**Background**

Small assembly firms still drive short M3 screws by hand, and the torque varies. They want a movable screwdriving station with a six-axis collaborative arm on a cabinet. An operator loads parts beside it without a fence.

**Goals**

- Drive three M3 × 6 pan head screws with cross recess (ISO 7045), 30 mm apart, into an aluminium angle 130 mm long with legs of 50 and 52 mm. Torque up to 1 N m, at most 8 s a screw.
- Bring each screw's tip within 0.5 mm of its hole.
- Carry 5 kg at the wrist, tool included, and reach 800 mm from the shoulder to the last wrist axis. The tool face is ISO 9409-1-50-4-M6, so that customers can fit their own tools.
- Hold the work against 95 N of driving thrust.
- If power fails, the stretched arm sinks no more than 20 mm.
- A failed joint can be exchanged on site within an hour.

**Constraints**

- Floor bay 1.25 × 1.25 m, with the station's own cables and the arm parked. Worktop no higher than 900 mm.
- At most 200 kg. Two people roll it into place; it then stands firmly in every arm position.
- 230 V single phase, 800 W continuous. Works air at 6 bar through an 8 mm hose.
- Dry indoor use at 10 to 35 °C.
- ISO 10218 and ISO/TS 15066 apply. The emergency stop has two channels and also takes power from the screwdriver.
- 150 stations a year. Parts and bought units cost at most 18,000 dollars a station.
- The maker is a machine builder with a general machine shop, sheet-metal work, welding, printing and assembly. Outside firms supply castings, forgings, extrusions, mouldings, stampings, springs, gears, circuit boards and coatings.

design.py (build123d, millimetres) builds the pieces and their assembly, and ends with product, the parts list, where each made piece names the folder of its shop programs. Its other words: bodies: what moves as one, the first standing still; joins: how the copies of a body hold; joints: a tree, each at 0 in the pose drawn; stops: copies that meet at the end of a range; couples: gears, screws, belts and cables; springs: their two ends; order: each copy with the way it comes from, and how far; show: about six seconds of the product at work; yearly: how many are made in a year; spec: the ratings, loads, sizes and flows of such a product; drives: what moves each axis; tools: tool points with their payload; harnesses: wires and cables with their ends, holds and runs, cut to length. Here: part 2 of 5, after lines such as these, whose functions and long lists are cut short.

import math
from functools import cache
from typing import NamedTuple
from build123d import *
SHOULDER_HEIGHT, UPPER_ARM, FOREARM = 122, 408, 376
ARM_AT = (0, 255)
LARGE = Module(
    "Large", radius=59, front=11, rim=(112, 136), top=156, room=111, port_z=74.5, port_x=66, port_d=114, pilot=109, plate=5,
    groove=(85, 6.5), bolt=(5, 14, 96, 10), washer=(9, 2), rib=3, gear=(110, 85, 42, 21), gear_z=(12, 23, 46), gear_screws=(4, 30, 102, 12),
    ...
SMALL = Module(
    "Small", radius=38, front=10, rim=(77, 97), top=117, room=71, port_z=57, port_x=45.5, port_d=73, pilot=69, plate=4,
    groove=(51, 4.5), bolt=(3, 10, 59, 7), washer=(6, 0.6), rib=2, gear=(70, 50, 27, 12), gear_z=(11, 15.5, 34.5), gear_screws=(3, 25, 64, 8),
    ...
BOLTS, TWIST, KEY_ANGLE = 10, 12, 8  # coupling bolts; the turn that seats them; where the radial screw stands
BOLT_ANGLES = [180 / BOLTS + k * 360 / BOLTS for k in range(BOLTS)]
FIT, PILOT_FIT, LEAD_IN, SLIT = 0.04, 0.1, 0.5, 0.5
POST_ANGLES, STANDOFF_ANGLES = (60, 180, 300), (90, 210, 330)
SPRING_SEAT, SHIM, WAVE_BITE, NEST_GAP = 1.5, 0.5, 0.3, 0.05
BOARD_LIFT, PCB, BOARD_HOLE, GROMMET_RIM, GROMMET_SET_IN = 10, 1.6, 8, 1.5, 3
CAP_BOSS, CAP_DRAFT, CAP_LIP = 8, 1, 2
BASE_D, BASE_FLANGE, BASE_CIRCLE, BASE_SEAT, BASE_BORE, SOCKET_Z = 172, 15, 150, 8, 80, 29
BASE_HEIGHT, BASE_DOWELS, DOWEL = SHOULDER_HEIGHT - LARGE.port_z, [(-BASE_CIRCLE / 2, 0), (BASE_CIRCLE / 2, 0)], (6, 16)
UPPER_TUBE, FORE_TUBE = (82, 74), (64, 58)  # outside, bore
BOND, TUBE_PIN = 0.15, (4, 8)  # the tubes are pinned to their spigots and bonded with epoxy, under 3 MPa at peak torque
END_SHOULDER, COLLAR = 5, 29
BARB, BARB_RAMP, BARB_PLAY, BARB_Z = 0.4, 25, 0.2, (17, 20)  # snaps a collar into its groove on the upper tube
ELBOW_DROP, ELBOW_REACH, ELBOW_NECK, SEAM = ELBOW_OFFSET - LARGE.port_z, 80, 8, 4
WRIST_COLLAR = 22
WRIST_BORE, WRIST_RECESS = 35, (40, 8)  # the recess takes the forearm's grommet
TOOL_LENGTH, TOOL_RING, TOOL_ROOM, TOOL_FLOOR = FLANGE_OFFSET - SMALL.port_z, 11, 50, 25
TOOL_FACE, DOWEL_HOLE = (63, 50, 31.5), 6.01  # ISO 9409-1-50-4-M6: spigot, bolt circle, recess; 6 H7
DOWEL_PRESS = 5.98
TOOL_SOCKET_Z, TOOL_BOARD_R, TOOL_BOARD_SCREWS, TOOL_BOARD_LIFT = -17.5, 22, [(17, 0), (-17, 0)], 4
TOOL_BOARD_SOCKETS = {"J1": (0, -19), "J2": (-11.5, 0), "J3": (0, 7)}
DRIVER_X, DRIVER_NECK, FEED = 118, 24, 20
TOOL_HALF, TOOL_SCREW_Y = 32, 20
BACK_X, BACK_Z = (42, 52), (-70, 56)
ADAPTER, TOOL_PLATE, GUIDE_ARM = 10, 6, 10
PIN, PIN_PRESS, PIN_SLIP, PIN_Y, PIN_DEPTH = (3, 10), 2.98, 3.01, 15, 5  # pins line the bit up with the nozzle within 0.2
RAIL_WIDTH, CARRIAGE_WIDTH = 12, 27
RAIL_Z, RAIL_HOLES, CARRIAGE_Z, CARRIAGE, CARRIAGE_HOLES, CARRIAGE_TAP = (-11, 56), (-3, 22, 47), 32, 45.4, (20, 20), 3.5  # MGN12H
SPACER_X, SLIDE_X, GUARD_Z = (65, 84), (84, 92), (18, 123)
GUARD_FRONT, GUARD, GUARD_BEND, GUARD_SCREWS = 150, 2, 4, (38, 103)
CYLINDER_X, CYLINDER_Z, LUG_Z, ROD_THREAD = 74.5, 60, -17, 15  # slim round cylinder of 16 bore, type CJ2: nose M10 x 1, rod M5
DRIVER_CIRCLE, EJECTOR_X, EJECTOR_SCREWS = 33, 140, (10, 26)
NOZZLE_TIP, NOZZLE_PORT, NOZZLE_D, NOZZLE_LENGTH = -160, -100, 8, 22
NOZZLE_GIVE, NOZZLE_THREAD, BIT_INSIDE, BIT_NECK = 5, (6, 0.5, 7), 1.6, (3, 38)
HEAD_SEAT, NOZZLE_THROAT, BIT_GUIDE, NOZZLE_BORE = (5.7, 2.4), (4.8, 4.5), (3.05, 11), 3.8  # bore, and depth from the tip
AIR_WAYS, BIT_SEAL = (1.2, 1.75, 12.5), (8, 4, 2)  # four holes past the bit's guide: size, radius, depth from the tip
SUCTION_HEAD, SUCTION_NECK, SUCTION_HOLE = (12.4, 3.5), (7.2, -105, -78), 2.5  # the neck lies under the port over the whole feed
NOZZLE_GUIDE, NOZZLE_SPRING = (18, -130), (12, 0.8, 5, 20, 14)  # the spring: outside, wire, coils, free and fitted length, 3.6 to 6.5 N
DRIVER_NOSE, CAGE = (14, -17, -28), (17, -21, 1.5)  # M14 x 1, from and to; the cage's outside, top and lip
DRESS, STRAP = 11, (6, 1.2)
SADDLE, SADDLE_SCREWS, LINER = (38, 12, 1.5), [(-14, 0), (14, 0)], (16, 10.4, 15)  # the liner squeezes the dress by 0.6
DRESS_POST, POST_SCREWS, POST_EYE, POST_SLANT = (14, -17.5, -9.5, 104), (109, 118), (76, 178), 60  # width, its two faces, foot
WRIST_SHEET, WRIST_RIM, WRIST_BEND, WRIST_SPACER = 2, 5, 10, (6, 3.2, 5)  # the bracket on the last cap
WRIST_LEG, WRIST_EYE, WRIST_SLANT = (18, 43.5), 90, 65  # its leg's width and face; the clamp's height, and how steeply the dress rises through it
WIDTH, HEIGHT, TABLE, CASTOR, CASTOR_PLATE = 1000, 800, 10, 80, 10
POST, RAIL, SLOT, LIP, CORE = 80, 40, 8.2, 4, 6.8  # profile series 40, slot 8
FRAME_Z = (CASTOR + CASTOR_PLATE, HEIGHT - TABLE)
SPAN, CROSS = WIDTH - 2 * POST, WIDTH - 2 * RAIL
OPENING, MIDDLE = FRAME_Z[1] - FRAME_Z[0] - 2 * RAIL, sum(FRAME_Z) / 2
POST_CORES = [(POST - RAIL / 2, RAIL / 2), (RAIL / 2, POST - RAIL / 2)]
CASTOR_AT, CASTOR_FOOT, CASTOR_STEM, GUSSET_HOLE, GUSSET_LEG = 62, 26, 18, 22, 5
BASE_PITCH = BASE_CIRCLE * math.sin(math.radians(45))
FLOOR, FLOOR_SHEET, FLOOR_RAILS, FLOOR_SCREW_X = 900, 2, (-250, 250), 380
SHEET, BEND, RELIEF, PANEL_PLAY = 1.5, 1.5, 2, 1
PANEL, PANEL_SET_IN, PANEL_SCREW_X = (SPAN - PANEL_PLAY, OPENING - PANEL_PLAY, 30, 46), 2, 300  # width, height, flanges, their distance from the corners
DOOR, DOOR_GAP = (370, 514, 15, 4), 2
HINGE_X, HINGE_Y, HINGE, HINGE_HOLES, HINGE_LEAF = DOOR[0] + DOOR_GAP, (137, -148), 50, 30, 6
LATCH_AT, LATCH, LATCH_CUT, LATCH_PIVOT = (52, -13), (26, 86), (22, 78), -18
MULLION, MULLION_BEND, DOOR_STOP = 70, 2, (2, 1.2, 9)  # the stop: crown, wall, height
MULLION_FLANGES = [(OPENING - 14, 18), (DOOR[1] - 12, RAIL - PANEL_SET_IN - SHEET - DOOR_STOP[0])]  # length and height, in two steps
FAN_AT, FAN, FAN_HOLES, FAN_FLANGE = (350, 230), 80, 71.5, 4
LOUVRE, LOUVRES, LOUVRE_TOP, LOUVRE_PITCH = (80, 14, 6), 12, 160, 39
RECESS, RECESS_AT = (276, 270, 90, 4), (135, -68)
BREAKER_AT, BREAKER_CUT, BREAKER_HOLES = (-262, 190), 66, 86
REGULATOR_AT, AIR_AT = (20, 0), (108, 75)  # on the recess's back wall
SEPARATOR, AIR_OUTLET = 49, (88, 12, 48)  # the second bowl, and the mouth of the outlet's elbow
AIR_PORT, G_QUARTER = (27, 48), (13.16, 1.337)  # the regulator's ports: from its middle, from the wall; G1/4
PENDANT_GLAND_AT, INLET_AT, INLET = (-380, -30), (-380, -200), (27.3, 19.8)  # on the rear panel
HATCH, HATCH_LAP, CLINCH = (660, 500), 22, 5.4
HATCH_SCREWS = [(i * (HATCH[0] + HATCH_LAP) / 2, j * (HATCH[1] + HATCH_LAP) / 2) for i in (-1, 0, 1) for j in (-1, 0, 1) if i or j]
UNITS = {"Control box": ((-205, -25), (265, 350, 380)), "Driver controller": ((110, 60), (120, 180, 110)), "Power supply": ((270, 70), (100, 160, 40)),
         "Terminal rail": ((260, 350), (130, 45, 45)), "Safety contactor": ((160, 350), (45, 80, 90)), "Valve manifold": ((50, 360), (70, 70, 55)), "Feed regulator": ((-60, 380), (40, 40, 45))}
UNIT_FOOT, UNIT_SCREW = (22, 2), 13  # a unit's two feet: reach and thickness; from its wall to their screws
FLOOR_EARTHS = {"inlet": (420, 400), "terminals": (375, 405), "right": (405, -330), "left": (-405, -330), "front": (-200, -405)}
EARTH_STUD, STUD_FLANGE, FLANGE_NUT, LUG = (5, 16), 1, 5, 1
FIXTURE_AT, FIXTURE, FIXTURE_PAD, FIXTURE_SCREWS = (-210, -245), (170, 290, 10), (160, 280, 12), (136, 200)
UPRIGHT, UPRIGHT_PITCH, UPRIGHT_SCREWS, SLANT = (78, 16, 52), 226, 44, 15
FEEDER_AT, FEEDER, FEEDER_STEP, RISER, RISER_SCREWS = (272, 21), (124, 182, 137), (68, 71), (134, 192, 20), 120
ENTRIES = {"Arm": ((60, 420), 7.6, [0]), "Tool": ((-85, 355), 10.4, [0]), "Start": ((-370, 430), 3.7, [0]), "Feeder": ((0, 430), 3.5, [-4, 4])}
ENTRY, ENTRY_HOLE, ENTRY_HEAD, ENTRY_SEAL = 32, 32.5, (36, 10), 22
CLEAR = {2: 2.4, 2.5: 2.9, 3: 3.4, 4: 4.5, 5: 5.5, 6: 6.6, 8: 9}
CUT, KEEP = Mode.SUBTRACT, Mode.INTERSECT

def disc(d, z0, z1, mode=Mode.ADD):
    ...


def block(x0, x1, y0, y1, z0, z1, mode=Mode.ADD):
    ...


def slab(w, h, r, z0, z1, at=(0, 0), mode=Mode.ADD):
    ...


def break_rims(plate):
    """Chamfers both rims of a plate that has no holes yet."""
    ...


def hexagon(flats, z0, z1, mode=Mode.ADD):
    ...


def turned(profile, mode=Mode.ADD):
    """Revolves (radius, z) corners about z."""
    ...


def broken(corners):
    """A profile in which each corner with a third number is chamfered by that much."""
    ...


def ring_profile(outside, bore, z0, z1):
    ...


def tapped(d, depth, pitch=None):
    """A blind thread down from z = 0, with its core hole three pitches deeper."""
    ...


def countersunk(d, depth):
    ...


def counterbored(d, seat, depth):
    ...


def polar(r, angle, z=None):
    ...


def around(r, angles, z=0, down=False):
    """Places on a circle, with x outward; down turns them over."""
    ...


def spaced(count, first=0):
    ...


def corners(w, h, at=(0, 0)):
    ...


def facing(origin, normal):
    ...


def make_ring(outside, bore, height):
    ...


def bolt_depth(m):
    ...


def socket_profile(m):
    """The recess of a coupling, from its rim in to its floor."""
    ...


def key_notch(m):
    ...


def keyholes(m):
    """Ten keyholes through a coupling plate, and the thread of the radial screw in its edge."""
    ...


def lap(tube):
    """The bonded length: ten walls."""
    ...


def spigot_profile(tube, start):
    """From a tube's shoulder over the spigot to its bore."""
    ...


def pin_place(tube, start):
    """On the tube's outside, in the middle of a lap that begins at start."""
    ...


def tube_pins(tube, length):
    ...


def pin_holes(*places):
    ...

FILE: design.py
def tube_end_profile():
    r = (LARGE.pilot - PILOT_FIT) / 2
    return broken([(UPPER_TUBE[1] / 2 - 5, -LARGE.plate, 1), (r, -LARGE.plate, LEAD_IN), (r, 0), (UPPER_TUBE[0] / 2, 0), *spigot_profile(UPPER_TUBE, END_SHOULDER)])


def make_tube_end():
    with BuildPart() as end:
        turned(tube_end_profile())
        pin_holes(pin_place(UPPER_TUBE, END_SHOULDER))
        keyholes(LARGE)
    return end.part


UPPER_LENGTH = UPPER_ARM - 2 * (LARGE.port_x + END_SHOULDER)
FORE_LENGTH = FOREARM - ELBOW_REACH - SEAM - SMALL.port_x - WRIST_COLLAR


def tube_profile(tube, length):
    """A drawn tube with a bored seat at each end; the upper one has grooves for its collars."""
    r, seat, deep, (low, high) = tube[0] / 2, tube[1] / 2, lap(tube) + 2, (z - END_SHOULDER for z in BARB_Z)
    groove = [(r, low), (r - BARB - 0.1, low), (r - BARB - 0.1, high), (r, high)] if tube == UPPER_TUBE else []
    half = [(seat - 0.5, deep), (seat, deep), (seat, 0, 0.8), (r, 0), *groove]
    return broken([*half, *((radius, length - z, *edge) for radius, z, *edge in half[::-1])])


def make_upper_tube():
    with BuildPart() as tube:
        turned(tube_profile(UPPER_TUBE, UPPER_LENGTH))
        pin_holes(*tube_pins(UPPER_TUBE, UPPER_LENGTH))
    return tube.part


def make_forearm_tube():
    with BuildPart() as tube:
        turned(tube_profile(FORE_TUBE, FORE_LENGTH))
        pin_holes(*tube_pins(FORE_TUBE, FORE_LENGTH))
    return tube.part


def collar_profile():
    outside, bore, (low, high) = LARGE.port_d / 2, UPPER_TUBE[0] / 2 + 0.1, BARB_Z
    ledge = low + BARB_PLAY
    barb = [(bore, high), (bore - BARB, high - BARB / math.tan(math.radians(BARB_RAMP))), (bore - BARB, ledge)]
    return broken([(outside - 3, 0), (outside, 0), (outside - 1, 19), (bore + 2.5, COLLAR), (bore, COLLAR, LEAD_IN), *barb, (outside - 7, ledge), (outside - 3, ledge - 4)])


def make_collar():
    """Covers the coupling's bolts. It is slit, so that a hand can push it out of its groove and along the upper tube."""
    with BuildPart() as collar:
        turned(collar_profile())
        block(-LARGE.port_d, 0, -SLIT / 2, SLIT / 2, 0, COLLAR, CUT)
    return collar.part


def elbow_loft(start, end):
    """A reducing bend from a circle about z to one about the forearm's axis."""
    with BuildPart() as bend:
        for angle in range(0, 91, 18):
            c, s = polar(1, angle)
            inner, outer = (Vector(ELBOW_REACH - (ELBOW_REACH - side * start / 2) * c, 0, -ELBOW_NECK - (ELBOW_DROP - ELBOW_NECK - side * end / 2) * s) for side in (1, -1))
            across = (inner - outer).normalized()
            with BuildSketch(Plane((inner + outer) / 2, x_dir=across, z_dir=across.cross(Vector(0, -1, 0)))):
                Circle((inner - outer).length / 2)
        loft()
    return bend.part


ELBOW_END = Pos(ELBOW_REACH, 0, -ELBOW_DROP) * Rot(0, 90, 0)
ELBOW_BORE = FORE_TUBE[1] - 10


@cache
def elbow_room():
    with BuildPart() as room:
        add(elbow_loft(LARGE.port_d - 10, ELBOW_BORE))
        block(-80, 80, -80, 80, -19, 0, CUT)  # leaves the ring that the bolts go into
        disc(BASE_BORE, -22, 0)
        with Locations(ELBOW_END):
            disc(ELBOW_BORE, 0, SEAM + lap(FORE_TUBE))
    return room.part


def make_elbow():
    with BuildPart() as elbow:
        add(elbow_loft(LARGE.port_d, FORE_TUBE[0] + 2))
        disc(LARGE.port_d, -ELBOW_NECK, 0)
        with Locations(ELBOW_END):
            disc(FORE_TUBE[1] - BOND, 0, SEAM + lap(FORE_TUBE))
        chamfer(elbow.faces().sort_by(Axis.X)[-1].edges(), 1)
        add(elbow_room(), mode=CUT)
        pin_holes(ELBOW_END * pin_place(FORE_TUBE, SEAM))
        turned([(0, 0), (0, -LARGE.plate), (LARGE.pilot / 2, -LARGE.plate), (LARGE.pilot / 2, -LEAD_IN), (LARGE.pilot / 2 + LEAD_IN, 0)], CUT)
        key_notch(LARGE)
        with Locations(*around(LARGE.bolt[2] / 2, BOLT_ANGLES, -LARGE.plate)):
            tapped(5, bolt_depth(LARGE))
    return elbow.part


def seam_ring_profile():
    return ring_profile(FORE_TUBE[0] + 2, FORE_TUBE[1], 0, SEAM)


def make_seam_ring():
    with BuildPart() as ring:
        turned(seam_ring_profile())
    return ring.part


def wrist_collar_profile():
    r, (root, width) = (SMALL.pilot - PILOT_FIT) / 2, SMALL.groove
    mouth, floor = WRIST_RECESS[0] / 2, WRIST_RECESS[1] - SMALL.plate
    return broken([(mouth, -SMALL.plate, LEAD_IN), (r, -SMALL.plate, LEAD_IN), (r, 0), (root / 2, 0), (root / 2, width), (r, width), (r, width + 3), (SMALL.port_d / 2 + 1, width + 3),
                   (SMALL.port_d / 2 + 1, 13), *spigot_profile(FORE_TUBE, WRIST_COLLAR), (FORE_TUBE[1] / 2 - 5, 14),
                   (WRIST_BORE / 2, 10), (WRIST_BORE / 2, floor, LEAD_IN), (mouth, floor)])


FOREARM_GROMMET = Pos(0, 0, WRIST_RECESS[1] - SMALL.plate)


def make_wrist_collar():
    with BuildPart() as collar:
        turned(wrist_collar_profile())
        pin_holes(pin_place(FORE_TUBE, WRIST_COLLAR))
        keyholes(SMALL)
    return collar.part


COLLAR_BAND = (SMALL.port_d + 1.6, SMALL.pilot - 1.4, SMALL.groove[1] + 3)


def make_collar_band():
    return make_ring(*COLLAR_BAND)


def tool_ring_profile():
    return broken([(TOOL_ROOM / 2, -TOOL_RING), (SMALL.pilot / 2 - FIT / 2, -TOOL_RING, LEAD_IN), (SMALL.pilot / 2 - FIT / 2, 1.5 - TOOL_RING), (SMALL.port_d / 2, 1.5 - TOOL_RING, 0.4),
                   (SMALL.port_d / 2, 0), *socket_profile(SMALL), (TOOL_ROOM / 2, -SMALL.plate)])


def make_tool_ring():
    with BuildPart() as ring:
        turned(tool_ring_profile())
        key_notch(SMALL)
        with Locations(*around(SMALL.bolt[2] / 2, BOLT_ANGLES)):
            Hole(1.5)
        with Locations(*around(SMALL.bolt[2] / 2, spaced(BOLTS), -SMALL.plate)):
            countersunk(3, TOOL_RING)
    return ring.part


def tool_flange_profile():
    face, (spigot, _, recess), outside = -TOOL_LENGTH, TOOL_FACE, SMALL.port_d / 2
    return broken([(0, face + 5), (recess / 2, face + 5), (recess / 2, face, LEAD_IN), (spigot / 2, face, LEAD_IN), (spigot / 2, face + 5), (outside, face + 5, 2),
                   (outside, 1.5 - TOOL_RING, 0.4), (SMALL.pilot / 2, 1.5 - TOOL_RING, LEAD_IN), (SMALL.pilot / 2, -TOOL_RING), (TOOL_ROOM / 2, -TOOL_RING), (TOOL_ROOM / 2, -TOOL_FLOOR), (0, -TOOL_FLOOR)])


TOOL_SOCKET = Pos(0, SMALL.port_d / 2 - 1, TOOL_SOCKET_Z) * Rot(-90, 0, 0)


def make_tool_flange():
    with BuildPart() as flange:
        turned(tool_flange_profile())
        with Locations(*around(TOOL_FACE[1] / 2, spaced(4, 45), -TOOL_LENGTH, down=True)):
            tapped(6, 7.5)
        with Locations((TOOL_FACE[1] / 2, 0, -TOOL_LENGTH)):
            disc(DOWEL_HOLE, 0, 7, CUT)
        with Locations(*around(SMALL.bolt[2] / 2, spaced(BOLTS), -TOOL_RING)):
            tapped(3, 6.5)
        with Locations((0, 0, -TOOL_FLOOR)), Locations(*TOOL_BOARD_SCREWS):
            tapped(2.5, 5.1)
        with Locations(TOOL_SOCKET):
            disc(11, 0, 2, CUT)
            disc(8, -13, 0, CUT)
    return flange.part


def make_tool_board():
    with BuildPart() as board:
        disc(2 * TOOL_BOARD_R, 0, PCB)
        with Locations(*TOOL_BOARD_SCREWS):
            Hole(1.35)
        with Locations(TOOL_BOARD_SOCKETS["J1"]), Locations((-1.25, 7.2), (1.25, 7.2)):
            Hole(0.85)  # for the pegs of a Nano-Fit header
    return board.part


def make_tool_socket():
    with BuildPart() as socket:
        turned(broken([(0, -6), (4, -6), (4, 0), (5.2, 0), (5.2, 2), (4, 2), (4, 9, 0.4), (0, 9)]))
    return socket.part


# ---- Screwdriving tool. Its pieces are drawn in the tool's coordinates.
TOOL_PAIR = (-TOOL_SCREW_Y, TOOL_SCREW_Y)
BACK_MID, SLIDE_MID = sum(BACK_X) / 2, sum(SLIDE_X) / 2
NOZZLE_Z, NOZZLE_PILOT = BACK_Z[0] - GUIDE_ARM, (13, 2)
HEAD_Z = GUARD_Z[1] + TOOL_PLATE


def pair_on(x, z, normal):
    return [facing((x, y, z), normal) for y in TOOL_PAIR]


def pins_on(x, z):
    """A pair of pins in the lower edge of a plate."""
    return [facing((x, y, z), (0, 0, -1)) for y in (-PIN_Y, PIN_Y)]


def rail_pins(x):
    """The rail is pushed against these while its screws are tightened."""
    return [facing((x, (RAIL_WIDTH + PIN[0]) / 2, z), (1, 0, 0)) for z in RAIL_HOLES[::2]]


def carriage_pins(x):
    """They go through slide plate and block, and lie against the carriage's reference edge."""
    return [facing((x, (CARRIAGE_WIDTH + PIN[0]) / 2, CARRIAGE_Z + z), (1, 0, 0)) for z in (-5, 15)]


def carriage_screws(x):
    return [facing((x, y, z), (1, 0, 0)) for y, z in corners(*CARRIAGE_HOLES, (0, CARRIAGE_Z))]


def lug_screws(x):
    return [facing((x, y, LUG_Z), (-1, 0, 0)) for y in (-8, 8)]


def rail_screws(x):
    return [facing((x, 0, z), (1, 0, 0)) for z in RAIL_HOLES]


def guard_screws(y):
    return [facing((SLIDE_MID, y, z), (0, y, 0)) for z in GUARD_SCREWS]


def driver_screws(z):
    return [Pos(DRIVER_X, 0) * at for at in around(DRIVER_CIRCLE / 2, spaced(3), z, down=True)]


def make_adapter_plate():
    with BuildPart() as plate:
        with BuildSketch():
            Circle(TOOL_HALF)
            Rectangle(BACK_X[0], 2 * TOOL_HALF, align=(Align.MIN, Align.CENTER))
        extrude(amount=-ADAPTER)
        disc(TOOL_FACE[2] - FIT, 0, 3)  # ISO 9409-1-50-4-M6
        chamfer(plate.faces().sort_by(Axis.Z)[-1].edges(), LEAD_IN)
        with Locations(*around(TOOL_FACE[1] / 2, spaced(4, 45), -ADAPTER, down=True)):
            counterbored(6, 6, ADAPTER)
        with Locations((TOOL_FACE[1] / 2, 0)):
            Hole(DOWEL_PRESS / 2)
        with Locations(*pair_on(BACK_X[0], -ADAPTER / 2, (1, 0, 0))):
            tapped(5, 9)
    return plate.part


def make_back_plate():
    with BuildPart() as plate:
        block(*BACK_X, -TOOL_HALF, TOOL_HALF, *BACK_Z)
        with Locations(*pair_on(BACK_X[1], -ADAPTER / 2, (1, 0, 0))):
            counterbored(5, 5.5, 10)
        with Locations(*rail_screws(BACK_X[1])):
            disc(3, -10, 0, CUT)
        with Locations(*lug_screws(BACK_X[0])):
            Hole(CLEAR[4] / 2)
        with Locations(*pair_on(BACK_MID, BACK_Z[0], (0, 0, -1))):
            tapped(4, 12)
        with Locations(*pins_on(BACK_MID, BACK_Z[0])):
            disc(PIN_PRESS, -PIN_DEPTH, 0, CUT)
        with Locations(*rail_pins(BACK_X[1])):
            Hole(PIN_PRESS / 2)
    return plate.part


def make_rod_lug():
    with BuildPart() as lug:
        block(BACK_X[1], CYLINDER_X + 6, -14, 14, LUG_Z - 5, LUG_Z + 5)
        with Locations(*lug_screws(BACK_X[1])):
            tapped(4, 8)
        with Locations((CYLINDER_X, 0, LUG_Z)):
            Hole(2.5)
    return lug.part


def make_guide_arm():
    with BuildPart() as arm:
        with BuildSketch(Plane.XY.offset(NOZZLE_Z)) as outline:
            Polygon((BACK_X[0], -27), (BACK_X[1] + 6, -27), (DRIVER_X + 11, -10), (DRIVER_X + 11, 10), (BACK_X[1] + 6, 27), (BACK_X[0], 27), align=None)
            fillet(outline.vertices(), 4)
        extrude(amount=GUIDE_ARM)
        with Locations(*pair_on(BACK_MID, BACK_Z[0], (0, 0, 1))):
            Hole(CLEAR[4] / 2)
        with Locations(*pins_on(BACK_MID, BACK_Z[0])):
            Hole(PIN_SLIP / 2)
        with Locations((DRIVER_X, 0, NOZZLE_Z)):
            Hole(6)
            disc(NOZZLE_PILOT[0], 0, NOZZLE_PILOT[1] + 1, CUT)
    return arm.part


def make_slide_block():
    with BuildPart() as spacer:
        block(*SPACER_X, -14, 19, GUARD_Z[0], CYLINDER_Z - SHIM)
        with Locations(*carriage_screws(SPACER_X[1])):
            Hole(CLEAR[3] / 2)
        with Locations(*carriage_pins(SPACER_X[1])):
            Hole(PIN_PRESS / 2)
        with Locations((CYLINDER_X, 0, CYLINDER_Z - SHIM)):
            Hole(3)
            tapped(10, 10, pitch=1)
    return spacer.part


def make_slide_plate():
    half = TOOL_HALF - GUARD
    with BuildPart() as plate:
        block(*SLIDE_X, -half, half, *GUARD_Z)
        with Locations(*carriage_screws(SLIDE_X[1])):
            Hole(CLEAR[3] / 2)
        with Locations(*pair_on(SLIDE_MID, GUARD_Z[0], (0, 0, -1)), *pair_on(SLIDE_MID, GUARD_Z[1], (0, 0, 1))):
            tapped(4, 8)
        with Locations(*carriage_pins(SLIDE_X[1])):
            Hole(PIN_SLIP / 2)
        with Locations(*pins_on(SLIDE_MID, GUARD_Z[0])):
            disc(PIN_PRESS, -PIN_DEPTH, 0, CUT)
        with Locations(*guard_screws(half), *guard_screws(-half)):
            tapped(3, 7.5)
        with Locations(*post_screws(SLIDE_X[0])):
            Hole(2)
    return plate.part


def guard_plate(z):
    slab(GUARD_FRONT - SLIDE_X[0], 2 * TOOL_HALF, GUARD + GUARD_BEND, z, z + TOOL_PLATE, ((GUARD_FRONT + SLIDE_X[0]) / 2, 0))
    with Locations(*pair_on(SLIDE_MID, z, (0, 0, 1))):
        disc(CLEAR[4], 0, TOOL_PLATE, CUT)
    with Locations((DRIVER_X, 0, z)):
        disc(DRIVER_NECK, 0, TOOL_PLATE, CUT)


def make_driver_plate():
    with BuildPart() as plate:
        guard_plate(GUARD_Z[0] - TOOL_PLATE)
        with Locations(*driver_screws(GUARD_Z[0])):
            Hole(CLEAR[3] / 2)
        with Locations(*pins_on(SLIDE_MID, GUARD_Z[0])):
            Hole(PIN_SLIP / 2)
    return plate.part


def make_head_plate():
    with BuildPart() as plate:
        guard_plate(GUARD_Z[1])
        with Locations(*[(EJECTOR_X, y, HEAD_Z) for y in EJECTOR_SCREWS]):
            Hole(1.5)
    return plate.part


def make_guard():
    with BuildPart() as guard:
        with BuildSketch(Plane.XY.offset(GUARD_Z[0])):
            with Locations((SLIDE_X[0], 0)):
                depth = GUARD_FRONT - SLIDE_X[0]
                RectangleRounded(2 * depth, 2 * TOOL_HALF, GUARD_BEND + GUARD)
                RectangleRounded(2 * (depth - GUARD), 2 * (TOOL_HALF - GUARD), GUARD_BEND, mode=CUT)
                Rectangle(2 * depth, 4 * TOOL_HALF, align=(Align.MAX, Align.CENTER), mode=CUT)
        extrude(amount=GUARD_Z[1] - GUARD_Z[0])
        with Locations(*guard_screws(TOOL_HALF)):
            Hole(CLEAR[3] / 2)
    return guard.part


SUCTION_TOP, SUCTION_END = DRIVER_NOSE[2] - NOZZLE_SPRING[4], NOZZLE_TIP + NOZZLE_LENGTH
SUCTION_PORT = facing((0, 1 - NOZZLE_GUIDE[0] / 2, NOZZLE_PORT), (0, -1, 0))
SUCTION_CROSS = facing((0, -NOZZLE_D / 2, NOZZLE_PORT), (0, -1, 0))


def nozzle_profile():
    tip, outside, (screw, _, length) = NOZZLE_TIP, (NOZZLE_D - FIT) / 2, NOZZLE_THREAD
    (seat, low), (mouth, middle), (guide, high) = ((size / 2, tip + depth) for size, depth in (HEAD_SEAT, NOZZLE_THROAT, BIT_GUIDE))
    relief, top = screw / 2 - 0.35, SUCTION_END + length
    return broken([(seat, tip, LEAD_IN), (outside, tip), (outside, SUCTION_END), (relief, SUCTION_END), (relief, SUCTION_END + 1.5), (screw / 2, SUCTION_END + 1.5), (screw / 2, top, 0.4),
                   (NOZZLE_BORE / 2, top), (NOZZLE_BORE / 2, high), (guide, high), (guide, middle), (mouth, middle), (mouth, low), (seat, low)])


def air_ways(z=0):
    return around(AIR_WAYS[1], spaced(4, 45), z, down=True)


def make_nozzle():
    """Changed with the screw's size. It guides the bit just behind the seat, so that the two hold the screw in line."""
    with BuildPart() as nozzle:
        turned(nozzle_profile())
        with Locations(*air_ways(NOZZLE_TIP)):
            disc(AIR_WAYS[0], -AIR_WAYS[2], 0, CUT)
    return nozzle.part


def suction_tube_profile():
    outside, bore, pocket, head = (NOZZLE_D - FIT) / 2, (NOZZLE_THREAD[0] - NOZZLE_THREAD[1]) / 2, (BIT_SEAL[0] - 0.1) / 2, SUCTION_HEAD[0] / 2
    (neck, low, high), under, floor = SUCTION_NECK, SUCTION_TOP - SUCTION_HEAD[1], SUCTION_TOP - BIT_SEAL[2]
    return broken([(bore, SUCTION_END), (outside, SUCTION_END, 0.3), (outside, low), (neck / 2, low), (neck / 2, high), (outside, high), (outside, under), (head, under),
                   (head, SUCTION_TOP, 0.3), (pocket, SUCTION_TOP, 0.3), (pocket, floor), (bore, floor)])


def make_suction_tube():
    with BuildPart() as tube:
        turned(suction_tube_profile())
        with Locations(SUCTION_CROSS):
            Hole(SUCTION_HOLE / 2)
        disc(NOZZLE_THREAD[0], SUCTION_END, SUCTION_END + NOZZLE_THREAD[2] + 2, CUT)
    return tube.part


def nozzle_guide_profile():
    body, foot, pilot = NOZZLE_GUIDE[0] / 2, NOZZLE_GUIDE[1], (NOZZLE_PILOT[0] - FIT) / 2
    neck, top = NOZZLE_Z + NOZZLE_PILOT[1], BACK_Z[0] + 2
    return broken([(NOZZLE_D / 2, foot), (5, foot), (5, foot + 8), (body, foot + 15), (body, NOZZLE_Z, LEAD_IN), (pilot, NOZZLE_Z), (pilot, neck, pilot - 6),
                   (5.2, neck), (5.2, neck + 2), (6, neck + 2), (6, top, 0.7), (NOZZLE_D / 2, top, 0.3)])


def make_nozzle_guide():
    """The suction tube slides in it, and takes the vacuum from its port. M12 x 1 at its top."""
    with BuildPart() as guide:
        turned(nozzle_guide_profile())
        with Locations(SUCTION_PORT):
            disc(10, 0, 2, CUT)
            disc(5, -7, 0, CUT)
    return guide.part


def cage_profile():
    (outside, top, lip), bore, ledge = CAGE, (DRIVER_NOSE[0] - 1) / 2, SUCTION_TOP - SUCTION_HEAD[1]
    return broken([(NOZZLE_D / 2 + 0.3, ledge - lip), (outside / 2, ledge - lip, 1), (outside / 2, top), (bore, top), (bore, ledge), (NOZZLE_D / 2 + 0.3, ledge)])


def make_nozzle_cage():
    """Hangs the suction tube from the driver's nose, with 0.3 of float. It is turned to set the bit's depth in the nozzle, and locked by its nut."""
    with BuildPart() as cage:
        turned(cage_profile())
        disc(DRIVER_NOSE[0], CAGE[1] - 10, CAGE[1], CUT)
    return cage.part


def make_nozzle_spring():
    outside, wire, _, _, fitted = NOZZLE_SPRING
    return make_ring(outside, outside - 2 * wire, fitted)


def make_guide_rail():
    with BuildPart() as rail:
        block(BACK_X[1], BACK_X[1] + 8, -RAIL_WIDTH / 2, RAIL_WIDTH / 2, *RAIL_Z)
        with Locations((BACK_X[1] + 5, 6), (BACK_X[1] + 5, -6)):
            block(-1, 1, -1, 1, *RAIL_Z, CUT)
        with Locations(*rail_screws(BACK_X[1] + 8)):
            counterbored(3, 4.5, 8)
    return rail.part


def make_carriage():
    ends = (CARRIAGE_Z - CARRIAGE / 2, CARRIAGE_Z + CARRIAGE / 2)
    with BuildPart() as carriage:
        block(BACK_X[1] + 3, SPACER_X[0], -CARRIAGE_WIDTH / 2, CARRIAGE_WIDTH / 2, *ends)
        block(BACK_X[1], BACK_X[1] + 8.05, -6.05, 6.05, *ends, CUT)
        with Locations((BACK_X[1] + 5, 6.05), (BACK_X[1] + 5, -6.05)):
            block(-0.95, 0.95, -1, 1, *ends)
        with Locations(*carriage_screws(SPACER_X[0])):
            disc(3, -CARRIAGE_TAP, 0, CUT)
    return carriage.part


CYLINDER_PORT = Plane((0, 8, 5), x_dir=(-1, 0, 0), z_dir=(0, 1, 0)).location


def make_cylinder():
    """Rides on the slide. Air draws its rod in and so feeds the driver; its spring lifts the driver again."""
    with BuildPart() as cylinder:
        turned(broken([(2.55, -8), (5, -8), (5, 0), (9, 0), (9, 82, 1), (4, 82), (4, 90), (0, 90), (0, 16 + FEED), (8, 16 + FEED), (8, 10), (2.55, 10)]))
        with Locations(CYLINDER_PORT):
            disc(9.5, 0, 2, CUT)
            disc(5, -4.5, 0, CUT)
    return cylinder.part


def make_speed_controller():
    """On a banjo bolt in the cylinder's port. One needle meters the air in and the other out; each has a lock nut. The hose enters along y."""
    with BuildPart() as controller:
        turned([(0, -3.5), (2.5, -3.5), (2.5, 0), (4, 0), (4, 12), (0, 12)])
        hexagon(8, 12, 15)
        slab(10, 36, 2, 2, 12, (0, 13))
        with Locations((0, 12), (0, 23)):
            disc(7.5, 12, 15)
            disc(3, 15, 19)
            disc(6, 19, 24)
        with Locations(facing((0, 31, 7), (0, 1, 0))):
            disc(9, 0, 7)
    return controller.part


def make_piston_rod():
    end = LUG_Z + 5 - CYLINDER_Z
    with BuildPart() as rod:
        turned(broken([(0, end - ROD_THREAD), (2.5, end - ROD_THREAD, LEAD_IN), (2.5, 10), (7.95, 10), (7.95, 16), (0, 16)]))
    return rod.part


def make_slide_switch():
    """Clamped round the cylinder, it finds the piston's magnet when the slide is up."""
    with BuildPart() as switch:
        block(-3, 3, -15, -9, 3, 25)
        turned(ring_profile(18.6, 18, 14, 20))
    return switch.part


def make_driver():
    (nose, high, low), stop = DRIVER_NOSE, SUCTION_TOP + NOZZLE_GIVE
    with BuildPart() as driver:
        turned(broken([(0, 0), (5.05, 0), (5.05, -23), (2.2, -23), (2.2, stop), (5, stop, 0.3), (5, low), (nose / 2, low, LEAD_IN), (nose / 2, high), (8.5, high), (11.95, -12),
                       (11.95, GUARD_Z[0]), (20, GUARD_Z[0]), (20, GUARD_Z[1] - 1, 2), (11.95, GUARD_Z[1] - 1),
                       (11.95, HEAD_Z + 14, 2), (7, HEAD_Z + 14), (7, HEAD_Z + 44, 2), (0, HEAD_Z + 44)]))
        with PolarLocations(DRIVER_CIRCLE / 2, 3):
            disc(3, GUARD_Z[0], GUARD_Z[0] + 8, CUT)
    return driver.part


def make_driver_spindle():
    """The sprung chuck with its cross bit."""
    tip, neck = NOZZLE_TIP + BIT_INSIDE, BIT_NECK[0] / 2
    with BuildPart() as spindle:
        turned(broken([(0, tip), (0.6, tip), (neck, tip + 1.8), (neck, tip + BIT_NECK[1]), (2, tip + BIT_NECK[1] + 2), (2, -22), (5, -22, 1), (5, -0.05), (0, -0.05)]))
        with PolarLocations(0, 4):
            block(0.4, 3, 0.4, 3, tip, tip + 5, CUT)
    return spindle.part


def make_ejector():
    with BuildPart() as ejector:
        block(-6, 6, 4, 62, 0, 14)
        block(-5, 5, -12, 4, 1, 13)  # vacuum switch
        with Locations(facing((0, 62, 7), (0, 1, 0))):
            disc(11, 0, 26)
        with Locations(facing((-6, 50, 7), (-1, 0, 0))):
            disc(10, 0, 12)
        with Locations(*[(0, y) for y in EJECTOR_SCREWS]):
            Hole(CLEAR[3] / 2)
    return ejector.part


def eye_place(tube):
    return Pos(tube[0] / 2 + STRAP[1] + DRESS / 2, 0)


def make_strap(tube):
    """Goes round a tube of the arm, and in a second loop round the tool's cable and hoses."""
    with BuildPart() as strap:
        with BuildSketch():
            for grown, mode in ((STRAP[1], Mode.ADD), (0, CUT)):
                Circle(tube[0] / 2 + grown, mode=mode)
                with Locations(eye_place(tube)):
                    Circle(DRESS / 2 + grown, mode=mode)
        extrude(amount=STRAP[0] / 2, both=True)
    return strap.part


def make_dress_clamp():
    """A saddle on the face z = 0; the dress runs along y."""
    (length, width, strip), r = SADDLE, LINER[0] / 2
    with BuildPart() as saddle:
        slab(length, width, 2, 0, strip)
        for grown, mode in ((strip, Mode.ADD), (0, CUT)):
            block(-r - grown, r + grown, -width / 2, width / 2, 0, r, mode)
            with Locations(facing((0, 0, r), (0, 1, 0))):
                disc(2 * (r + grown), -width / 2, width / 2, mode)
        split(bisect_by=Plane.XY)
        with Locations(*SADDLE_SCREWS):
            Hole(CLEAR[4] / 2)
    return saddle.part


def make_clamp_liner():
    outside, bore, length = LINER
    with BuildPart() as liner:
        with Locations(facing((0, 0, outside / 2), (0, 1, 0))):
            disc(outside, -length / 2, length / 2)
            Hole(bore / 2)
        chamfer(liner.edges().filter_by(GeomType.CIRCLE), 1)
    return liner.part


TOOL_CLAMP = Pos(POST_EYE[0], DRESS_POST[2], POST_EYE[1]) * Rot(-90, 0, 0) * Rot(0, 0, POST_SLANT - 90)
WRIST_BRACKET_Z = SMALL.top - CAP_BOSS / 2 + WRIST_SPACER[2]

WRIST_CLAMP = Pos(0, WRIST_LEG[1], WRIST_EYE) * Rot(-90, 0, 0) * Rot(0, 0, 90 + WRIST_SLANT)


def post_screws(x):
    return [facing((x, sum(DRESS_POST[1:3]) / 2, z), (-1, 0, 0)) for z in POST_SCREWS]


def make_dress_post():
    """Stands on the back of the slide plate, and carries the clamp in which the dress ends."""
    (width, far, near, foot), edge = DRESS_POST, SLIDE_X[0]
    head = [(TOOL_CLAMP * Pos(i * SADDLE[0] / 2, j * width / 2)).position for i, j in ((1, 1), (1, -1), (-1, -1))]
    with BuildPart() as post:
        with BuildSketch(Plane.XZ.offset(-near)) as outline:
            Polygon((edge - width, foot), (edge, foot), (edge, HEAD_Z + 25), *[(p.X, p.Z) for p in head], (edge - width, HEAD_Z), align=None)
            fillet([v for v in outline.vertices() if v.Y > foot + 1], 6)
        extrude(amount=near - far)
        with Locations(TOOL_CLAMP), Locations(*SADDLE_SCREWS):
            Hole(2)
        with Locations(*post_screws(edge - width)):
            disc(CLEAR[4], -width, 0, CUT)
    return post.part


def make_wrist_bracket():
    """Stands on spacers under the three screws of the last cap. The cap's top passes the forearm by 10 mm only, so the clamp lies at its side. In the module's coordinates."""
    (width, face), t, z = WRIST_LEG, WRIST_SHEET, WRIST_BRACKET_Z
    with BuildPart() as bracket:
        with BuildSketch(Plane.XY.offset(z)):
            Polygon(*[polar(SMALL.post[0], angle) for angle in POST_ANGLES], align=None)
            offset(amount=WRIST_RIM)
        extrude(amount=t)
        with BuildSketch(Plane.YZ) as leg:
            Polygon((0, z), (face - t, z), (face - t, WRIST_EYE), (face, WRIST_EYE), (face, z + t), (0, z + t), align=None)
            for corner, radius in (((face - t, z), WRIST_BEND), ((face, z + t), WRIST_BEND + t)):
                fillet(leg.vertices().sort_by_distance(corner)[0], radius)
        extrude(amount=width / 2, both=True)
        with BuildSketch(Plane(WRIST_CLAMP)):
            SlotCenterToCenter(math.dist(*SADDLE_SCREWS), width)
        extrude(amount=-t)
        with Locations(*around(SMALL.post[0], POST_ANGLES, z)):
            disc(CLEAR[3], 0, t, CUT)
        with Locations(WRIST_CLAMP), Locations(*SADDLE_SCREWS):
            disc(CLINCH, -t, 0, CUT)
    return bracket.part


def make_fitting():
    with BuildPart() as fitting:
        hexagon(8, 0, 4)
        turned([(0, -3.5), (2.5, -3.5), (2.5, 0), (3.8, 0), (3.8, 14), (4.6, 14), (4.6, 16), (0, 16)])
        Hole(1)
    return fitting.part


# ---- Cabinet: frame
def tee_slots(*places):
    """Slots in the sketch being built; each place is a slot's mouth, with y into the metal."""
    with Locations(*places):
        Polygon((SLOT / 2, -1), (SLOT / 2, LIP), (10, LIP), (10, 8.8), (5.5, 13), (-5.5, 13), (-10, 8.8), (-10, LIP), (-SLOT / 2, LIP), (-SLOT / 2, -1), align=None, mode=CUT)


def rail_section():
    with BuildSketch() as section:
        RectangleRounded(RAIL, RAIL, 1.5)
        tee_slots(*[Rot(0, 0, a) * Pos(0, -RAIL / 2) for a in spaced(4)])
        Circle(CORE / 2, mode=CUT)
        with GridLocations(30, 30, 2, 2):
            Rectangle(6, 6, mode=CUT)
    return section.sketch


def post_section():
    """An L of two 40 cells and a round corner; the cabinet's corner is the origin."""
    with BuildSketch() as section:
        Polygon((0, 0), (POST, 0), (POST, RAIL), (RAIL, RAIL), (RAIL, POST), (0, POST), align=None)
        fillet(section.vertices().sort_by_distance((0, 0))[0], RAIL)
        with BuildSketch(mode=CUT) as void:
            Polygon((2.5, 2.5), (47.5, 2.5), (47.5, 37.5), (37.5, 37.5), (37.5, 47.5), (2.5, 47.5), align=None)
            fillet(void.vertices().sort_by_distance((0, 0))[0], RAIL - 2.5)
        for (x, y), turns in zip(POST_CORES, ((0, 90, 180), (90, 180, 270))):
            tee_slots(*[Pos(x, y) * Rot(0, 0, a) * Pos(0, -RAIL / 2) for a in turns])
        with Locations(*POST_CORES):
            Circle(CORE / 2, mode=CUT)
        with Locations((75, 5), (75, 35), (5, 75), (35, 75)):
            Rectangle(6, 6, mode=CUT)
    return section.sketch


def make_rail(length=SPAN):
    with BuildPart() as rail:
        extrude(rail_section(), length / 2, both=True)
    return rail.part


def make_cross_rail():
    return make_rail(CROSS)


def make_corner_post():
    length = FRAME_Z[1] - FRAME_Z[0]
    with BuildPart() as post:
        extrude(post_section(), length)
        with Locations(*POST_CORES):
            disc(8, 0, 20, CUT)
            disc(8, length - 20, length, CUT)
    return post.part


def make_gusset():
    """Lies in the corner between the planes x = 0 and y = 0."""
    with BuildPart() as gusset:
        with BuildSketch():
            Polygon((0, 0), (RAIL, 0), (RAIL, GUSSET_LEG), (GUSSET_LEG, RAIL), (0, RAIL), align=None)
        extrude(amount=14, both=True)
        block(GUSSET_LEG, RAIL, GUSSET_LEG, RAIL, -11, 11, CUT)
        with Locations(*GUSSET_SEATS):
            disc(CLEAR[6], 0, GUSSET_LEG, CUT)
    return gusset.part


GUSSET_SEATS = [Plane((GUSSET_HOLE, 0, 0), x_dir=(1, 0, 0), z_dir=(0, 1, 0)).location, Plane((0, GUSSET_HOLE, 0), x_dir=(0, 1, 0), z_dir=(1, 0, 0)).location]


def make_slot_nut(d):
    """Under the lips of a slot that runs along x; z = 0 is the profile's face. The spring ball in its back is left off"""
    with BuildPart() as nut:
        block(-8, 14, -6.75, 6.75, -LIP - 6.4, -LIP)
        chamfer(nut.edges().filter_by(Axis.X).group_by(Axis.Z)[0], 2.4)
        block(-8, 14, -3.9, 3.9, -LIP, 1.2 - LIP)
        Hole(d / 2)
    return nut.part


def make_castor_plate():
    with BuildPart() as plate:
        with BuildSketch() as outline:
            Polygon((1, 1), (105, 1), (105, 70), (70, 105), (1, 105), align=None)
            fillet(outline.vertices().sort_by_distance((0, 0))[1:], 4)
            fillet(outline.vertices().sort_by_distance((0, 0))[0], RAIL - 1)
        extrude(amount=-CASTOR_PLATE)
        with Locations((CASTOR_AT, CASTOR_AT)):
            Hole(6)
        with Locations(*[facing((*at, -CASTOR_PLATE), (0, 0, -1)) for at in POST_CORES]):
            countersunk(8, CASTOR_PLATE)
    return plate.part


def make_castor_body():
    """Levelling castor: the foot lies toward +x, the wheel toward -x."""
    with BuildPart() as body:
        with BuildSketch(Plane.XY.offset(12)):
            RectangleRounded(98, 74, 30)
        with BuildSketch(Plane.XY.offset(40)):
            RectangleRounded(96, 76, 32)
        with BuildSketch(Plane.XY.offset(CASTOR - 10)):
            RectangleRounded(68, 66, 30)
        loft()
        disc(58, CASTOR - 10, CASTOR)
        disc(12, CASTOR, CASTOR + CASTOR_STEM)
        block(-60, 3, -14, 14, 0, 54, CUT)
        block(6, 60, -22, 22, 42, 56, CUT)
        with Locations((CASTOR_FOOT, 0)):
            disc(12, 0, 42, CUT)
    return body.part


def make_castor_wheel():
    with BuildPart() as wheel:
        with Locations(facing((-24, 0, 26), (0, 1, 0))):
            disc(50, -12, 12)
            fillet(wheel.edges().filter_by(GeomType.CIRCLE), 3)
            disc(14, -14, 14)
    return wheel.part


def make_castor_foot():
    with BuildPart() as foot:
        turned([(0, 0), (22, 0), (22, 7), (16, 11), (6, 11), (6, 42), (0, 42)])
    return foot.part


def make_castor_thumbwheel():
    with BuildPart() as wheel:
        with BuildSketch(Plane.XY.offset(42)):
            Circle(19)
            with PolarLocations(20, 10):
                Circle(3.5, mode=CUT)
        extrude(amount=12)
    return wheel.part


def corner_places():
    """The cabinet's corners on the floor, with x and y inward."""
    return [Rot(0, 0, a) * Pos(-WIDTH / 2, -WIDTH / 2) for a in spaced(4)]


def make_table():
    with BuildPart() as table:
        slab(WIDTH, WIDTH, RAIL, -TABLE, 0)
        break_rims(table)
        with Locations(*corner_places()), Locations(*POST_CORES):
            countersunk(8, TABLE)
        with Locations(*corners(BASE_PITCH, BASE_PITCH, ARM_AT)):
            Hole(CLEAR[8] / 2)
        with Locations(*corners(*FIXTURE_SCREWS, FIXTURE_AT), *riser_screws(FEEDER_AT)):
            Hole(3)
        with Locations(ARM_AT), Locations(*BASE_DOWELS):
            Hole(DOWEL_PRESS / 2)
        with Locations(*[at for at, _, _ in ENTRIES.values()]):
            Hole(ENTRY_HOLE / 2)
    return table.part


def make_cable_entry():
    """Its two halves and its nut snap together round cables whose plugs have passed the hole."""
    flats, height = ENTRY_HEAD
    with BuildPart() as entry:
        hexagon(flats, 0, height)
        turned(broken([(0, -TABLE - 7), (ENTRY / 2, -TABLE - 7, 1), (ENTRY / 2, 0), (21, 0), (21, 2, LEAD_IN), (0, 2)]))
        disc(ENTRY_SEAL, 0, height, CUT)
        Hole(ENTRY_SEAL / 2 - 2)
    return entry.part


def make_entry_seal(name):
    """The tool's has a hole for the cable and for each hose, which are drawn as one"""
    _, bore, holes = ENTRIES[name]
    with BuildPart() as seal:
        disc(ENTRY_SEAL, 0, ENTRY_HEAD[1])
        with Locations(*[(0, y) for y in holes]):
            Hole(bore / 2)
    return seal.part


# ---- Cabinet: sheet metal. A panel's outer face is z = 0, x runs to the right and y up, and its flanges point to -z.
def tray(width, height, depth, set_back):
    outer = BEND + SHEET
    block(-width / 2, width / 2, -height / 2, height / 2, -SHEET, 0)
    for angle, edge, length in zip(spaced(4), (width / 2, height / 2) * 2, (height, width) * 2):
        half = length / 2 - set_back
        with Locations(Rot(0, 0, angle)):
            block(edge - outer, edge, -half, half, -SHEET, 0, CUT)
            for side in (-1, 1):
                block(edge - outer - 1, edge, side * half, side * (half + relief_width(set_back)), -SHEET, 0, CUT)
        with BuildSketch(Plane.XZ.rotated((0, 0, angle))) as flange:
            with Locations((edge - outer, -outer)):
                Circle(outer)
                Circle(BEND, mode=CUT)
                Rectangle(outer, outer, align=Align.MIN, mode=KEEP)
            with Locations((edge, -outer)):
                Rectangle(SHEET, depth - outer, align=Align.MAX)
        extrude(flange.sketch, half, both=True)


def relief_width(set_back):
    """Flanges that nearly meet share one square notch; others end at a slot."""
    return set_back if set_back < 10 else RELIEF


def panel_seats(shim=0):
    """Where a panel is screwed to the rails' slots, with z toward its middle. It stands on the lower rail, and shims fill the play at the upper one."""
    return [Plane((x, y, PANEL_SET_IN - RAIL / 2), x_dir=(1, 0, 0), z_dir=(0, -y, 0)).location for y in (-PANEL[1] / 2, PANEL[1] / 2 + shim) for x in (-PANEL_SCREW_X, PANEL_SCREW_X)]


def panel():
    tray(*PANEL)
    with Locations(*panel_seats()):
        disc(7, 0, SHEET, CUT)


@cache
def louvre(lower=0):
    """The hood of a louvre, open toward -y; lowered by the sheet's thickness, the room under it."""
    length, width, rise = LOUVRE
    with BuildPart() as hood:
        with BuildSketch(Plane.YZ):
            Polygon((-width / 2, -SHEET - lower), (width / 2, -SHEET - lower), (width / 2, -lower), (-width / 2, rise - lower), align=None)
        extrude(amount=length / 2, both=True)
        with BuildSketch(Plane.XZ):
            Polygon((-length / 2, -5), (length / 2, -5), (length / 2, -lower), (length / 2 - rise, rise - lower), (rise - length / 2, rise - lower), (-length / 2, -lower), align=None)
        extrude(amount=width, both=True, mode=KEEP)
    return hood.part


def fan_at(side):
    return side * FAN_AT[0], FAN_AT[1]


def vents(side):
    """A fan's opening with a column of louvres under it, at the panel's rear edge."""
    with Locations(fan_at(side)):
        disc(FAN - 4, -SHEET, 0, CUT)
        with GridLocations(FAN_HOLES, FAN_HOLES, 2, 2):
            disc(CLEAR[4], -SHEET, 0, CUT)
    with Locations(*[(side * FAN_AT[0], LOUVRE_TOP - k * LOUVRE_PITCH) for k in range(LOUVRES)]):
        add(louvre())
        add(louvre(SHEET), mode=CUT)


def make_left_panel():
    with BuildPart() as left:
        panel()
        vents(-1)
    return left.part


RECESS_WINDOW = (RECESS[0] - 6, RECESS[1] - 6)


def make_right_panel():
    with BuildPart() as right:
        panel()
        vents(1)
        with Locations(RECESS_AT):
            Box(*RECESS_WINDOW, 2 * SHEET, mode=CUT)
        with Locations(BREAKER_AT):
            Box(BREAKER_CUT, BREAKER_CUT, 2 * SHEET, mode=CUT)
            with GridLocations(0, BREAKER_HOLES, 1, 2):
                disc(CLEAR[4], -SHEET, 0, CUT)
    return right.part


def make_rear_panel():
    with BuildPart() as rear:
        panel()
        with Locations(PENDANT_GLAND_AT):
            disc(16.5, -SHEET, 0, CUT)
        with Locations(INLET_AT):
            Box(INLET[0] + 0.2, INLET[1] + 0.2, 2 * SHEET, mode=CUT)  # IEC 60320 C14
        slab(*HATCH, 10, -SHEET, 0, mode=CUT)
        with Locations(*HATCH_SCREWS):
            disc(CLINCH, -SHEET, 0, CUT)
    return rear.part


def make_hatch_cover():
    with BuildPart() as cover:
        slab(HATCH[0] + 2 * HATCH_LAP, HATCH[1] + 2 * HATCH_LAP, 10, -SHEET, 0)
        with Locations(*HATCH_SCREWS):
            Hole(CLEAR[4] / 2)
    return cover.part


def hinge_screws(x):
    return [(x, y + k * HINGE_HOLES / 2) for y in HINGE_Y for k in (-1, 1)]


def make_door_surround():
    with BuildPart() as surround:
        panel()
        slab(2 * DOOR[0] + 3 * DOOR_GAP, DOOR[1] + 3 * DOOR_GAP, 1, -SHEET, 0, mode=CUT)
        with Locations(*hinge_screws(HINGE_X + HINGE_HOLES / 2), *hinge_screws(-HINGE_X - HINGE_HOLES / 2)):
            disc(CLEAR[5], -SHEET, 0, CUT)
    return surround.part


DOOR_X = (DOOR[0] + DOOR_GAP) / 2


def make_door(side):
    with BuildPart() as door:
        tray(*DOOR)
        with Locations(*hinge_screws(side * (HINGE_X - HINGE_HOLES / 2 - DOOR_X))):
            disc(CLEAR[5], -SHEET, 0, CUT)
        with Locations((side * (LATCH_AT[0] - DOOR_X), LATCH_AT[1])):
            Box(LATCH_CUT[0] + 0.2, LATCH_CUT[1] + 0.2, 2 * SHEET, mode=CUT)
    return door.part


def regulator_screws():
    return [(REGULATOR_AT[0] + x, REGULATOR_AT[1]) for x in (-14, 14)]


def make_recess():
    """A box whose rim is welded behind the right panel. It is seen from inside the cabinet, so that its x runs the other way."""
    with BuildPart() as recess:
        tray(*RECESS)
        for d, places in ((CLEAR[4], regulator_screws()), (16.5, [AIR_AT])):
            with Locations(*[(-x, y) for x, y in places]):
                disc(d, -SHEET, 0, CUT)
    return recess.part


MULLION_SCREWS, MULLION_WEB = corners(40, OPENING + RAIL), (MULLION - 12, OPENING + RAIL + 30)


def make_mullion():
    """A channel. The doors close against its flanges, and their cams turn behind its web."""
    outer = MULLION_BEND + FLOOR_SHEET
    with BuildPart() as mullion:
        slab(*MULLION_WEB, 3, -FLOOR_SHEET, 0)
        for length, height in MULLION_FLANGES:
            with BuildSketch(Plane.XZ):
                with Locations((0, height)):
                    RectangleRounded(MULLION, 2 * (height + FLOOR_SHEET), outer)
                    RectangleRounded(MULLION - 2 * FLOOR_SHEET, 2 * height, MULLION_BEND, mode=CUT)
                    Rectangle(2 * MULLION, 2 * height, align=(Align.CENTER, Align.MIN), mode=CUT)
            extrude(amount=length / 2, both=True)
        with Locations(*MULLION_SCREWS):
            Hole(3.5)
    return mullion.part


def make_door_stop():
    """Edge trim on a flange of the mullion, whose edge is z = 0."""
    (crown, wall, height), half = DOOR_STOP, MULLION_FLANGES[1][0] / 2
    with BuildPart() as stop:
        block(-FLOOR_SHEET / 2 - wall, FLOOR_SHEET / 2 + wall, -half, half, crown - height, crown)
        fillet(stop.edges().filter_by(Axis.Y).group_by(Axis.Z)[-1], 1)
        block(-FLOOR_SHEET / 2, FLOOR_SHEET / 2, -half, half, -height, 0, CUT)
    return stop.part


def floor_screws():
    return [(x, y) for y in FLOOR_RAILS for x in (-FLOOR_SCREW_X, FLOOR_SCREW_X)]


def unit_screws(size, at=(0, 0)):
    return corners(size[0] - 20, size[1] + 2 * UNIT_SCREW, at)


def make_floor():
    with BuildPart() as floor:
        slab(FLOOR, FLOOR, 5, 0, FLOOR_SHEET)
        with Locations(*floor_screws()):
            Hole(3.5)
        with Locations(*[at for middle, size in UNITS.values() for at in unit_screws(size, middle)]):
            Hole(CLINCH / 2)
        with Locations(*FLOOR_EARTHS.values()):
            Hole(CLEAR[EARTH_STUD[0]] / 2)
    return floor.part


# ---- Cabinet: bought fittings
def make_hinge_leaf(outer):
    """The pin lies along y, over the joint between door and surround. The outer leaf has two knuckles and the pin."""
    side = 1 if outer else -1
    with BuildPart() as leaf:
        slab(HINGE / 2 - 0.5, HINGE, 3, 0, HINGE_LEAF, (side * (HINGE / 4 + 0.25), 0))
        with Locations(facing((0, 0, HINGE_LEAF), (0, 1, 0))):
            disc(11, -HINGE / 2, HINGE / 2)
            if outer:
                disc(13, -12.1, 12.1, CUT)
                disc(5, -13, 13)
            else:
                disc(13, 12, HINGE, CUT)
                disc(13, -HINGE, -12, CUT)
                disc(5.1, -13, 13, CUT)
        with Locations((side * HINGE_HOLES / 2, 0, HINGE_LEAF)), GridLocations(0, HINGE_HOLES, 1, 2):
            countersunk(5, HINGE_LEAF)
    return leaf.part


LATCH_DEPTH = RAIL - PANEL_SET_IN
TONGUE_Z = -LATCH_DEPTH - FLOOR_SHEET - 0.5


def make_latch_case():
    """Snaps into the door."""
    with BuildPart() as case:
        slab(*LATCH, 3, 0, 3)
        slab(16, 40, 2, 2, 3, (0, 16), CUT)
        block(-LATCH_CUT[0] / 2, LATCH_CUT[0] / 2, -LATCH_CUT[1] / 2, LATCH_CUT[1] / 2, -LATCH_DEPTH, 0)
        block(-6, 6, -LATCH_CUT[1] / 2 - 0.6, LATCH_CUT[1] / 2 + 0.6, -SHEET - 3, -SHEET)
        with Locations((0, LATCH_PIVOT)):
            Hole(6.05)
    return case.part


def make_latch_spindle():
    with BuildPart() as spindle:
        disc(12, TONGUE_Z, 3.05)
        disc(15, 3.05, 5)
        block(-1, 1, -4, 4, 0, 5, CUT)
        block(-4, 4, -4, 4, TONGUE_Z - 2.8, TONGUE_Z)
        disc(6, TONGUE_Z - 3, TONGUE_Z + 11, CUT)
    return spindle.part


def make_latch_tongue():
    with BuildPart() as tongue:
        slab(38, 16, 5, TONGUE_Z - 3, TONGUE_Z, (11, 0))
        block(-4.05, 4.05, -4.05, 4.05, TONGUE_Z - 3, TONGUE_Z, CUT)
    return tongue.part


def make_fan():
    with BuildPart() as fan:
        with BuildSketch():
            RectangleRounded(FAN, FAN, 4)
            Circle(FAN / 2 - 2, mode=CUT)
            Circle(16)
            with PolarLocations(27, 7):
                Rectangle(26, 5, rotation=20)
            RectangleRounded(FAN, FAN, 4, mode=KEEP)
            with GridLocations(FAN_HOLES, FAN_HOLES, 2, 2):
                Circle(2.15, mode=CUT)
        extrude(amount=-25)
        turned(ring_profile(2 * FAN, FAN - 0.5, FAN_FLANGE - 25, -FAN_FLANGE), CUT)
    return fan.part


def make_fan_guard():
    with BuildPart() as guard:
        with BuildSketch():
            for r in (38, 31, 24, 17, 10):
                Circle(r)
                Circle(r - 1.6, mode=CUT)
            for angle in (45, -45):
                Rectangle(FAN_HOLES * math.sqrt(2), 2, rotation=angle)
            with GridLocations(FAN_HOLES, FAN_HOLES, 2, 2):
                Circle(4.2)
                Circle(CLEAR[4] / 2, mode=CUT)
        extrude(amount=1.6)
    return guard.part


def make_breaker_frame():
    with BuildPart() as breaker:
        block(-38, 38, -50, 50, -24, 0)
        slab(36, 58, 2, -24, 0, (-12, 0), CUT)
        block(-BREAKER_CUT / 2, BREAKER_CUT / 2, -BREAKER_CUT / 2, BREAKER_CUT / 2, -14, 0, CUT)
        with GridLocations(0, BREAKER_HOLES, 1, 2):
            disc(4, -12, 0, CUT)
    return breaker.part


def make_breaker():
    with BuildPart() as breaker:
        slab(36, 58, 2, -62, -4, (-12, 0))
        slab(30, 12, 2, -4, 4, (-12, 10))
        for z in (-27, -14):
            block(-24, 0, -31, 31, z, z + 3)  # lugs on both sides of the frame's web
    return breaker.part


def make_mains_inlet():
    with BuildPart() as inlet:
        slab(31, 23.5, 2, 0, 3)
        slab(*INLET, 1, -20, 0)
        block(-4, 4, -INLET[1] / 2 - 0.6, INLET[1] / 2 + 0.6, -SHEET - 3, -SHEET)
        slab(24, 16, 3, -14, 3, mode=CUT)
        with Locations((-7, -2), (7, -2), (0, 2)):
            block(-1, 1, -2, 2, -14, 0)
    return inlet.part


def make_tie_mount():
    with BuildPart() as mount:
        slab(19, 19, 2, 0, 1.2)
        block(-4.5, 4.5, -2.5, 2.5, 0, 4.6)
        block(-2.6, 2.6, -3, 3, 1.2, 3.2, CUT)
    return mount.part


def make_cable_hook():
    """Takes the pendant's cable when the station is moved; y is up."""
    with BuildPart() as hook:
        slab(22, 28, 4, 0, 2)
        with BuildSketch(Plane.YZ) as outline:
            Polygon((-12, 1), (-6, 1), (-6, 10), (14, 16), (12, 22), (-12, 15), align=None)
            fillet([v for v in outline.vertices() if v.Y > 2], 2)
        extrude(amount=8, both=True)
    return hook.part


AIR_INLET = facing((-AIR_PORT[0], 0, AIR_PORT[1]), (-1, 0, 0))


def make_air_inlet():
    """Takes the works' air hose, 8 across."""
    with BuildPart() as inlet:
        hexagon(17, 0, 6)
        disc(G_QUARTER[0], -8, 18)
        disc(15, 18, 21)
        Hole(3)
        disc(8, 4, 21, CUT)
    return inlet.part


def make_regulator():
    """Filter regulator: knob above, bowl and drain below, gauge in front; beside it the mist separator. It stands on the wall z = 0."""
    with BuildPart() as regulator:
        slab(54, 44, 4, 0, 56)
        slab(42, 44, 4, 8, 56, (SEPARATOR, 0))
        block(0, SEPARATOR, -17, 17, 12, 54)
        with Locations(facing((0, 0, 32), (0, 1, 0))):
            disc(36, 22, 34)
            disc(30, 34, 62)
            disc(42, -34, -22)
            disc(38, -104, -34)
            disc(18, -124, -104)
        with Locations(facing((SEPARATOR, 0, 32), (0, 1, 0))):
            disc(38, -34, -22)
            disc(34, -80, -34)
            disc(10, -92, -80)
        for x, r, low in ((0, 19, -94), (SEPARATOR, 17, -72)):
            block(x - 4, x + 4, low, -42, 30 + r, 56, CUT)  # a window in each bowl's guard
        with Locations(AIR_OUTLET):
            block(-20, 6, -18, 0, -6, 6)
        disc(10, 46, 56, CUT)
        with Locations(AIR_INLET):
            disc(G_QUARTER[0], -11, 0, CUT)
        with GridLocations(28, 0, 2, 1):
            disc(4, 0, 9, CUT)
    return regulator.part


def make_gauge():
    with BuildPart() as gauge:
        turned(broken([(0, 48), (5, 48), (5, 56), (21, 56, 2), (21, 78), (18, 78), (18, 76), (0, 76)]))
    return gauge.part


def make_unit(name):
    """A closed electrical or pneumatic unit on the cabinet's floor, with a foot in front and behind."""
    width, depth, height = size = UNITS[name][1]
    with BuildPart() as unit:
        slab(width, depth + 2 * UNIT_FOOT[0], 3, 0, UNIT_FOOT[1])
        with Locations(*unit_screws(size)):
            Hole(CLEAR[4] / 2)
        slab(width, depth, 3, 0, height)
        if name == "Feed regulator":
            disc(26, height, height + 30)  # knob
            with Locations(facing((0, depth / 2, 27), (0, 1, 0))):
                disc(27, 0, 5)  # gauge
    return unit.part


# ---- On the table
def make_fixture_pad():
    with BuildPart() as pad:
        slab(*FIXTURE_PAD[:2], 4, 0, FIXTURE_PAD[2])
        with Locations(*corners(*FIXTURE_SCREWS)):
            Hole(CLEAR[6] / 2)
    return pad.part


def make_fixture_plate():
    with BuildPart() as plate:
        slab(*FIXTURE[:2], 4, 0, FIXTURE[2])
        break_rims(plate)
        with Locations((0, 0, FIXTURE[2])), Locations(*corners(*FIXTURE_SCREWS)):
            countersunk(6, FIXTURE[2])
        with Locations(Rot(180, 0, 0)), Locations(*corners(UPRIGHT_SCREWS, UPRIGHT_PITCH)):
            countersunk(6, FIXTURE[2])
    return plate.part


NEST_SEAT = Pos(0, 0, UPRIGHT[2]) * Rot(0, -SLANT, 0)


def make_fixture_upright():
    with BuildPart() as upright:
        block(-UPRIGHT[0] / 2, UPRIGHT[0] / 2, -UPRIGHT[1] / 2, UPRIGHT[1] / 2, 0, 2 * UPRIGHT[2])
        split(bisect_by=Plane(NEST_SEAT), keep=Keep.BOTTOM)
        with Locations(Rot(180, 0, 0), NEST_SEAT), GridLocations(UPRIGHT_SCREWS, 0, 2, 1):
            tapped(6, 14)
    return upright.part
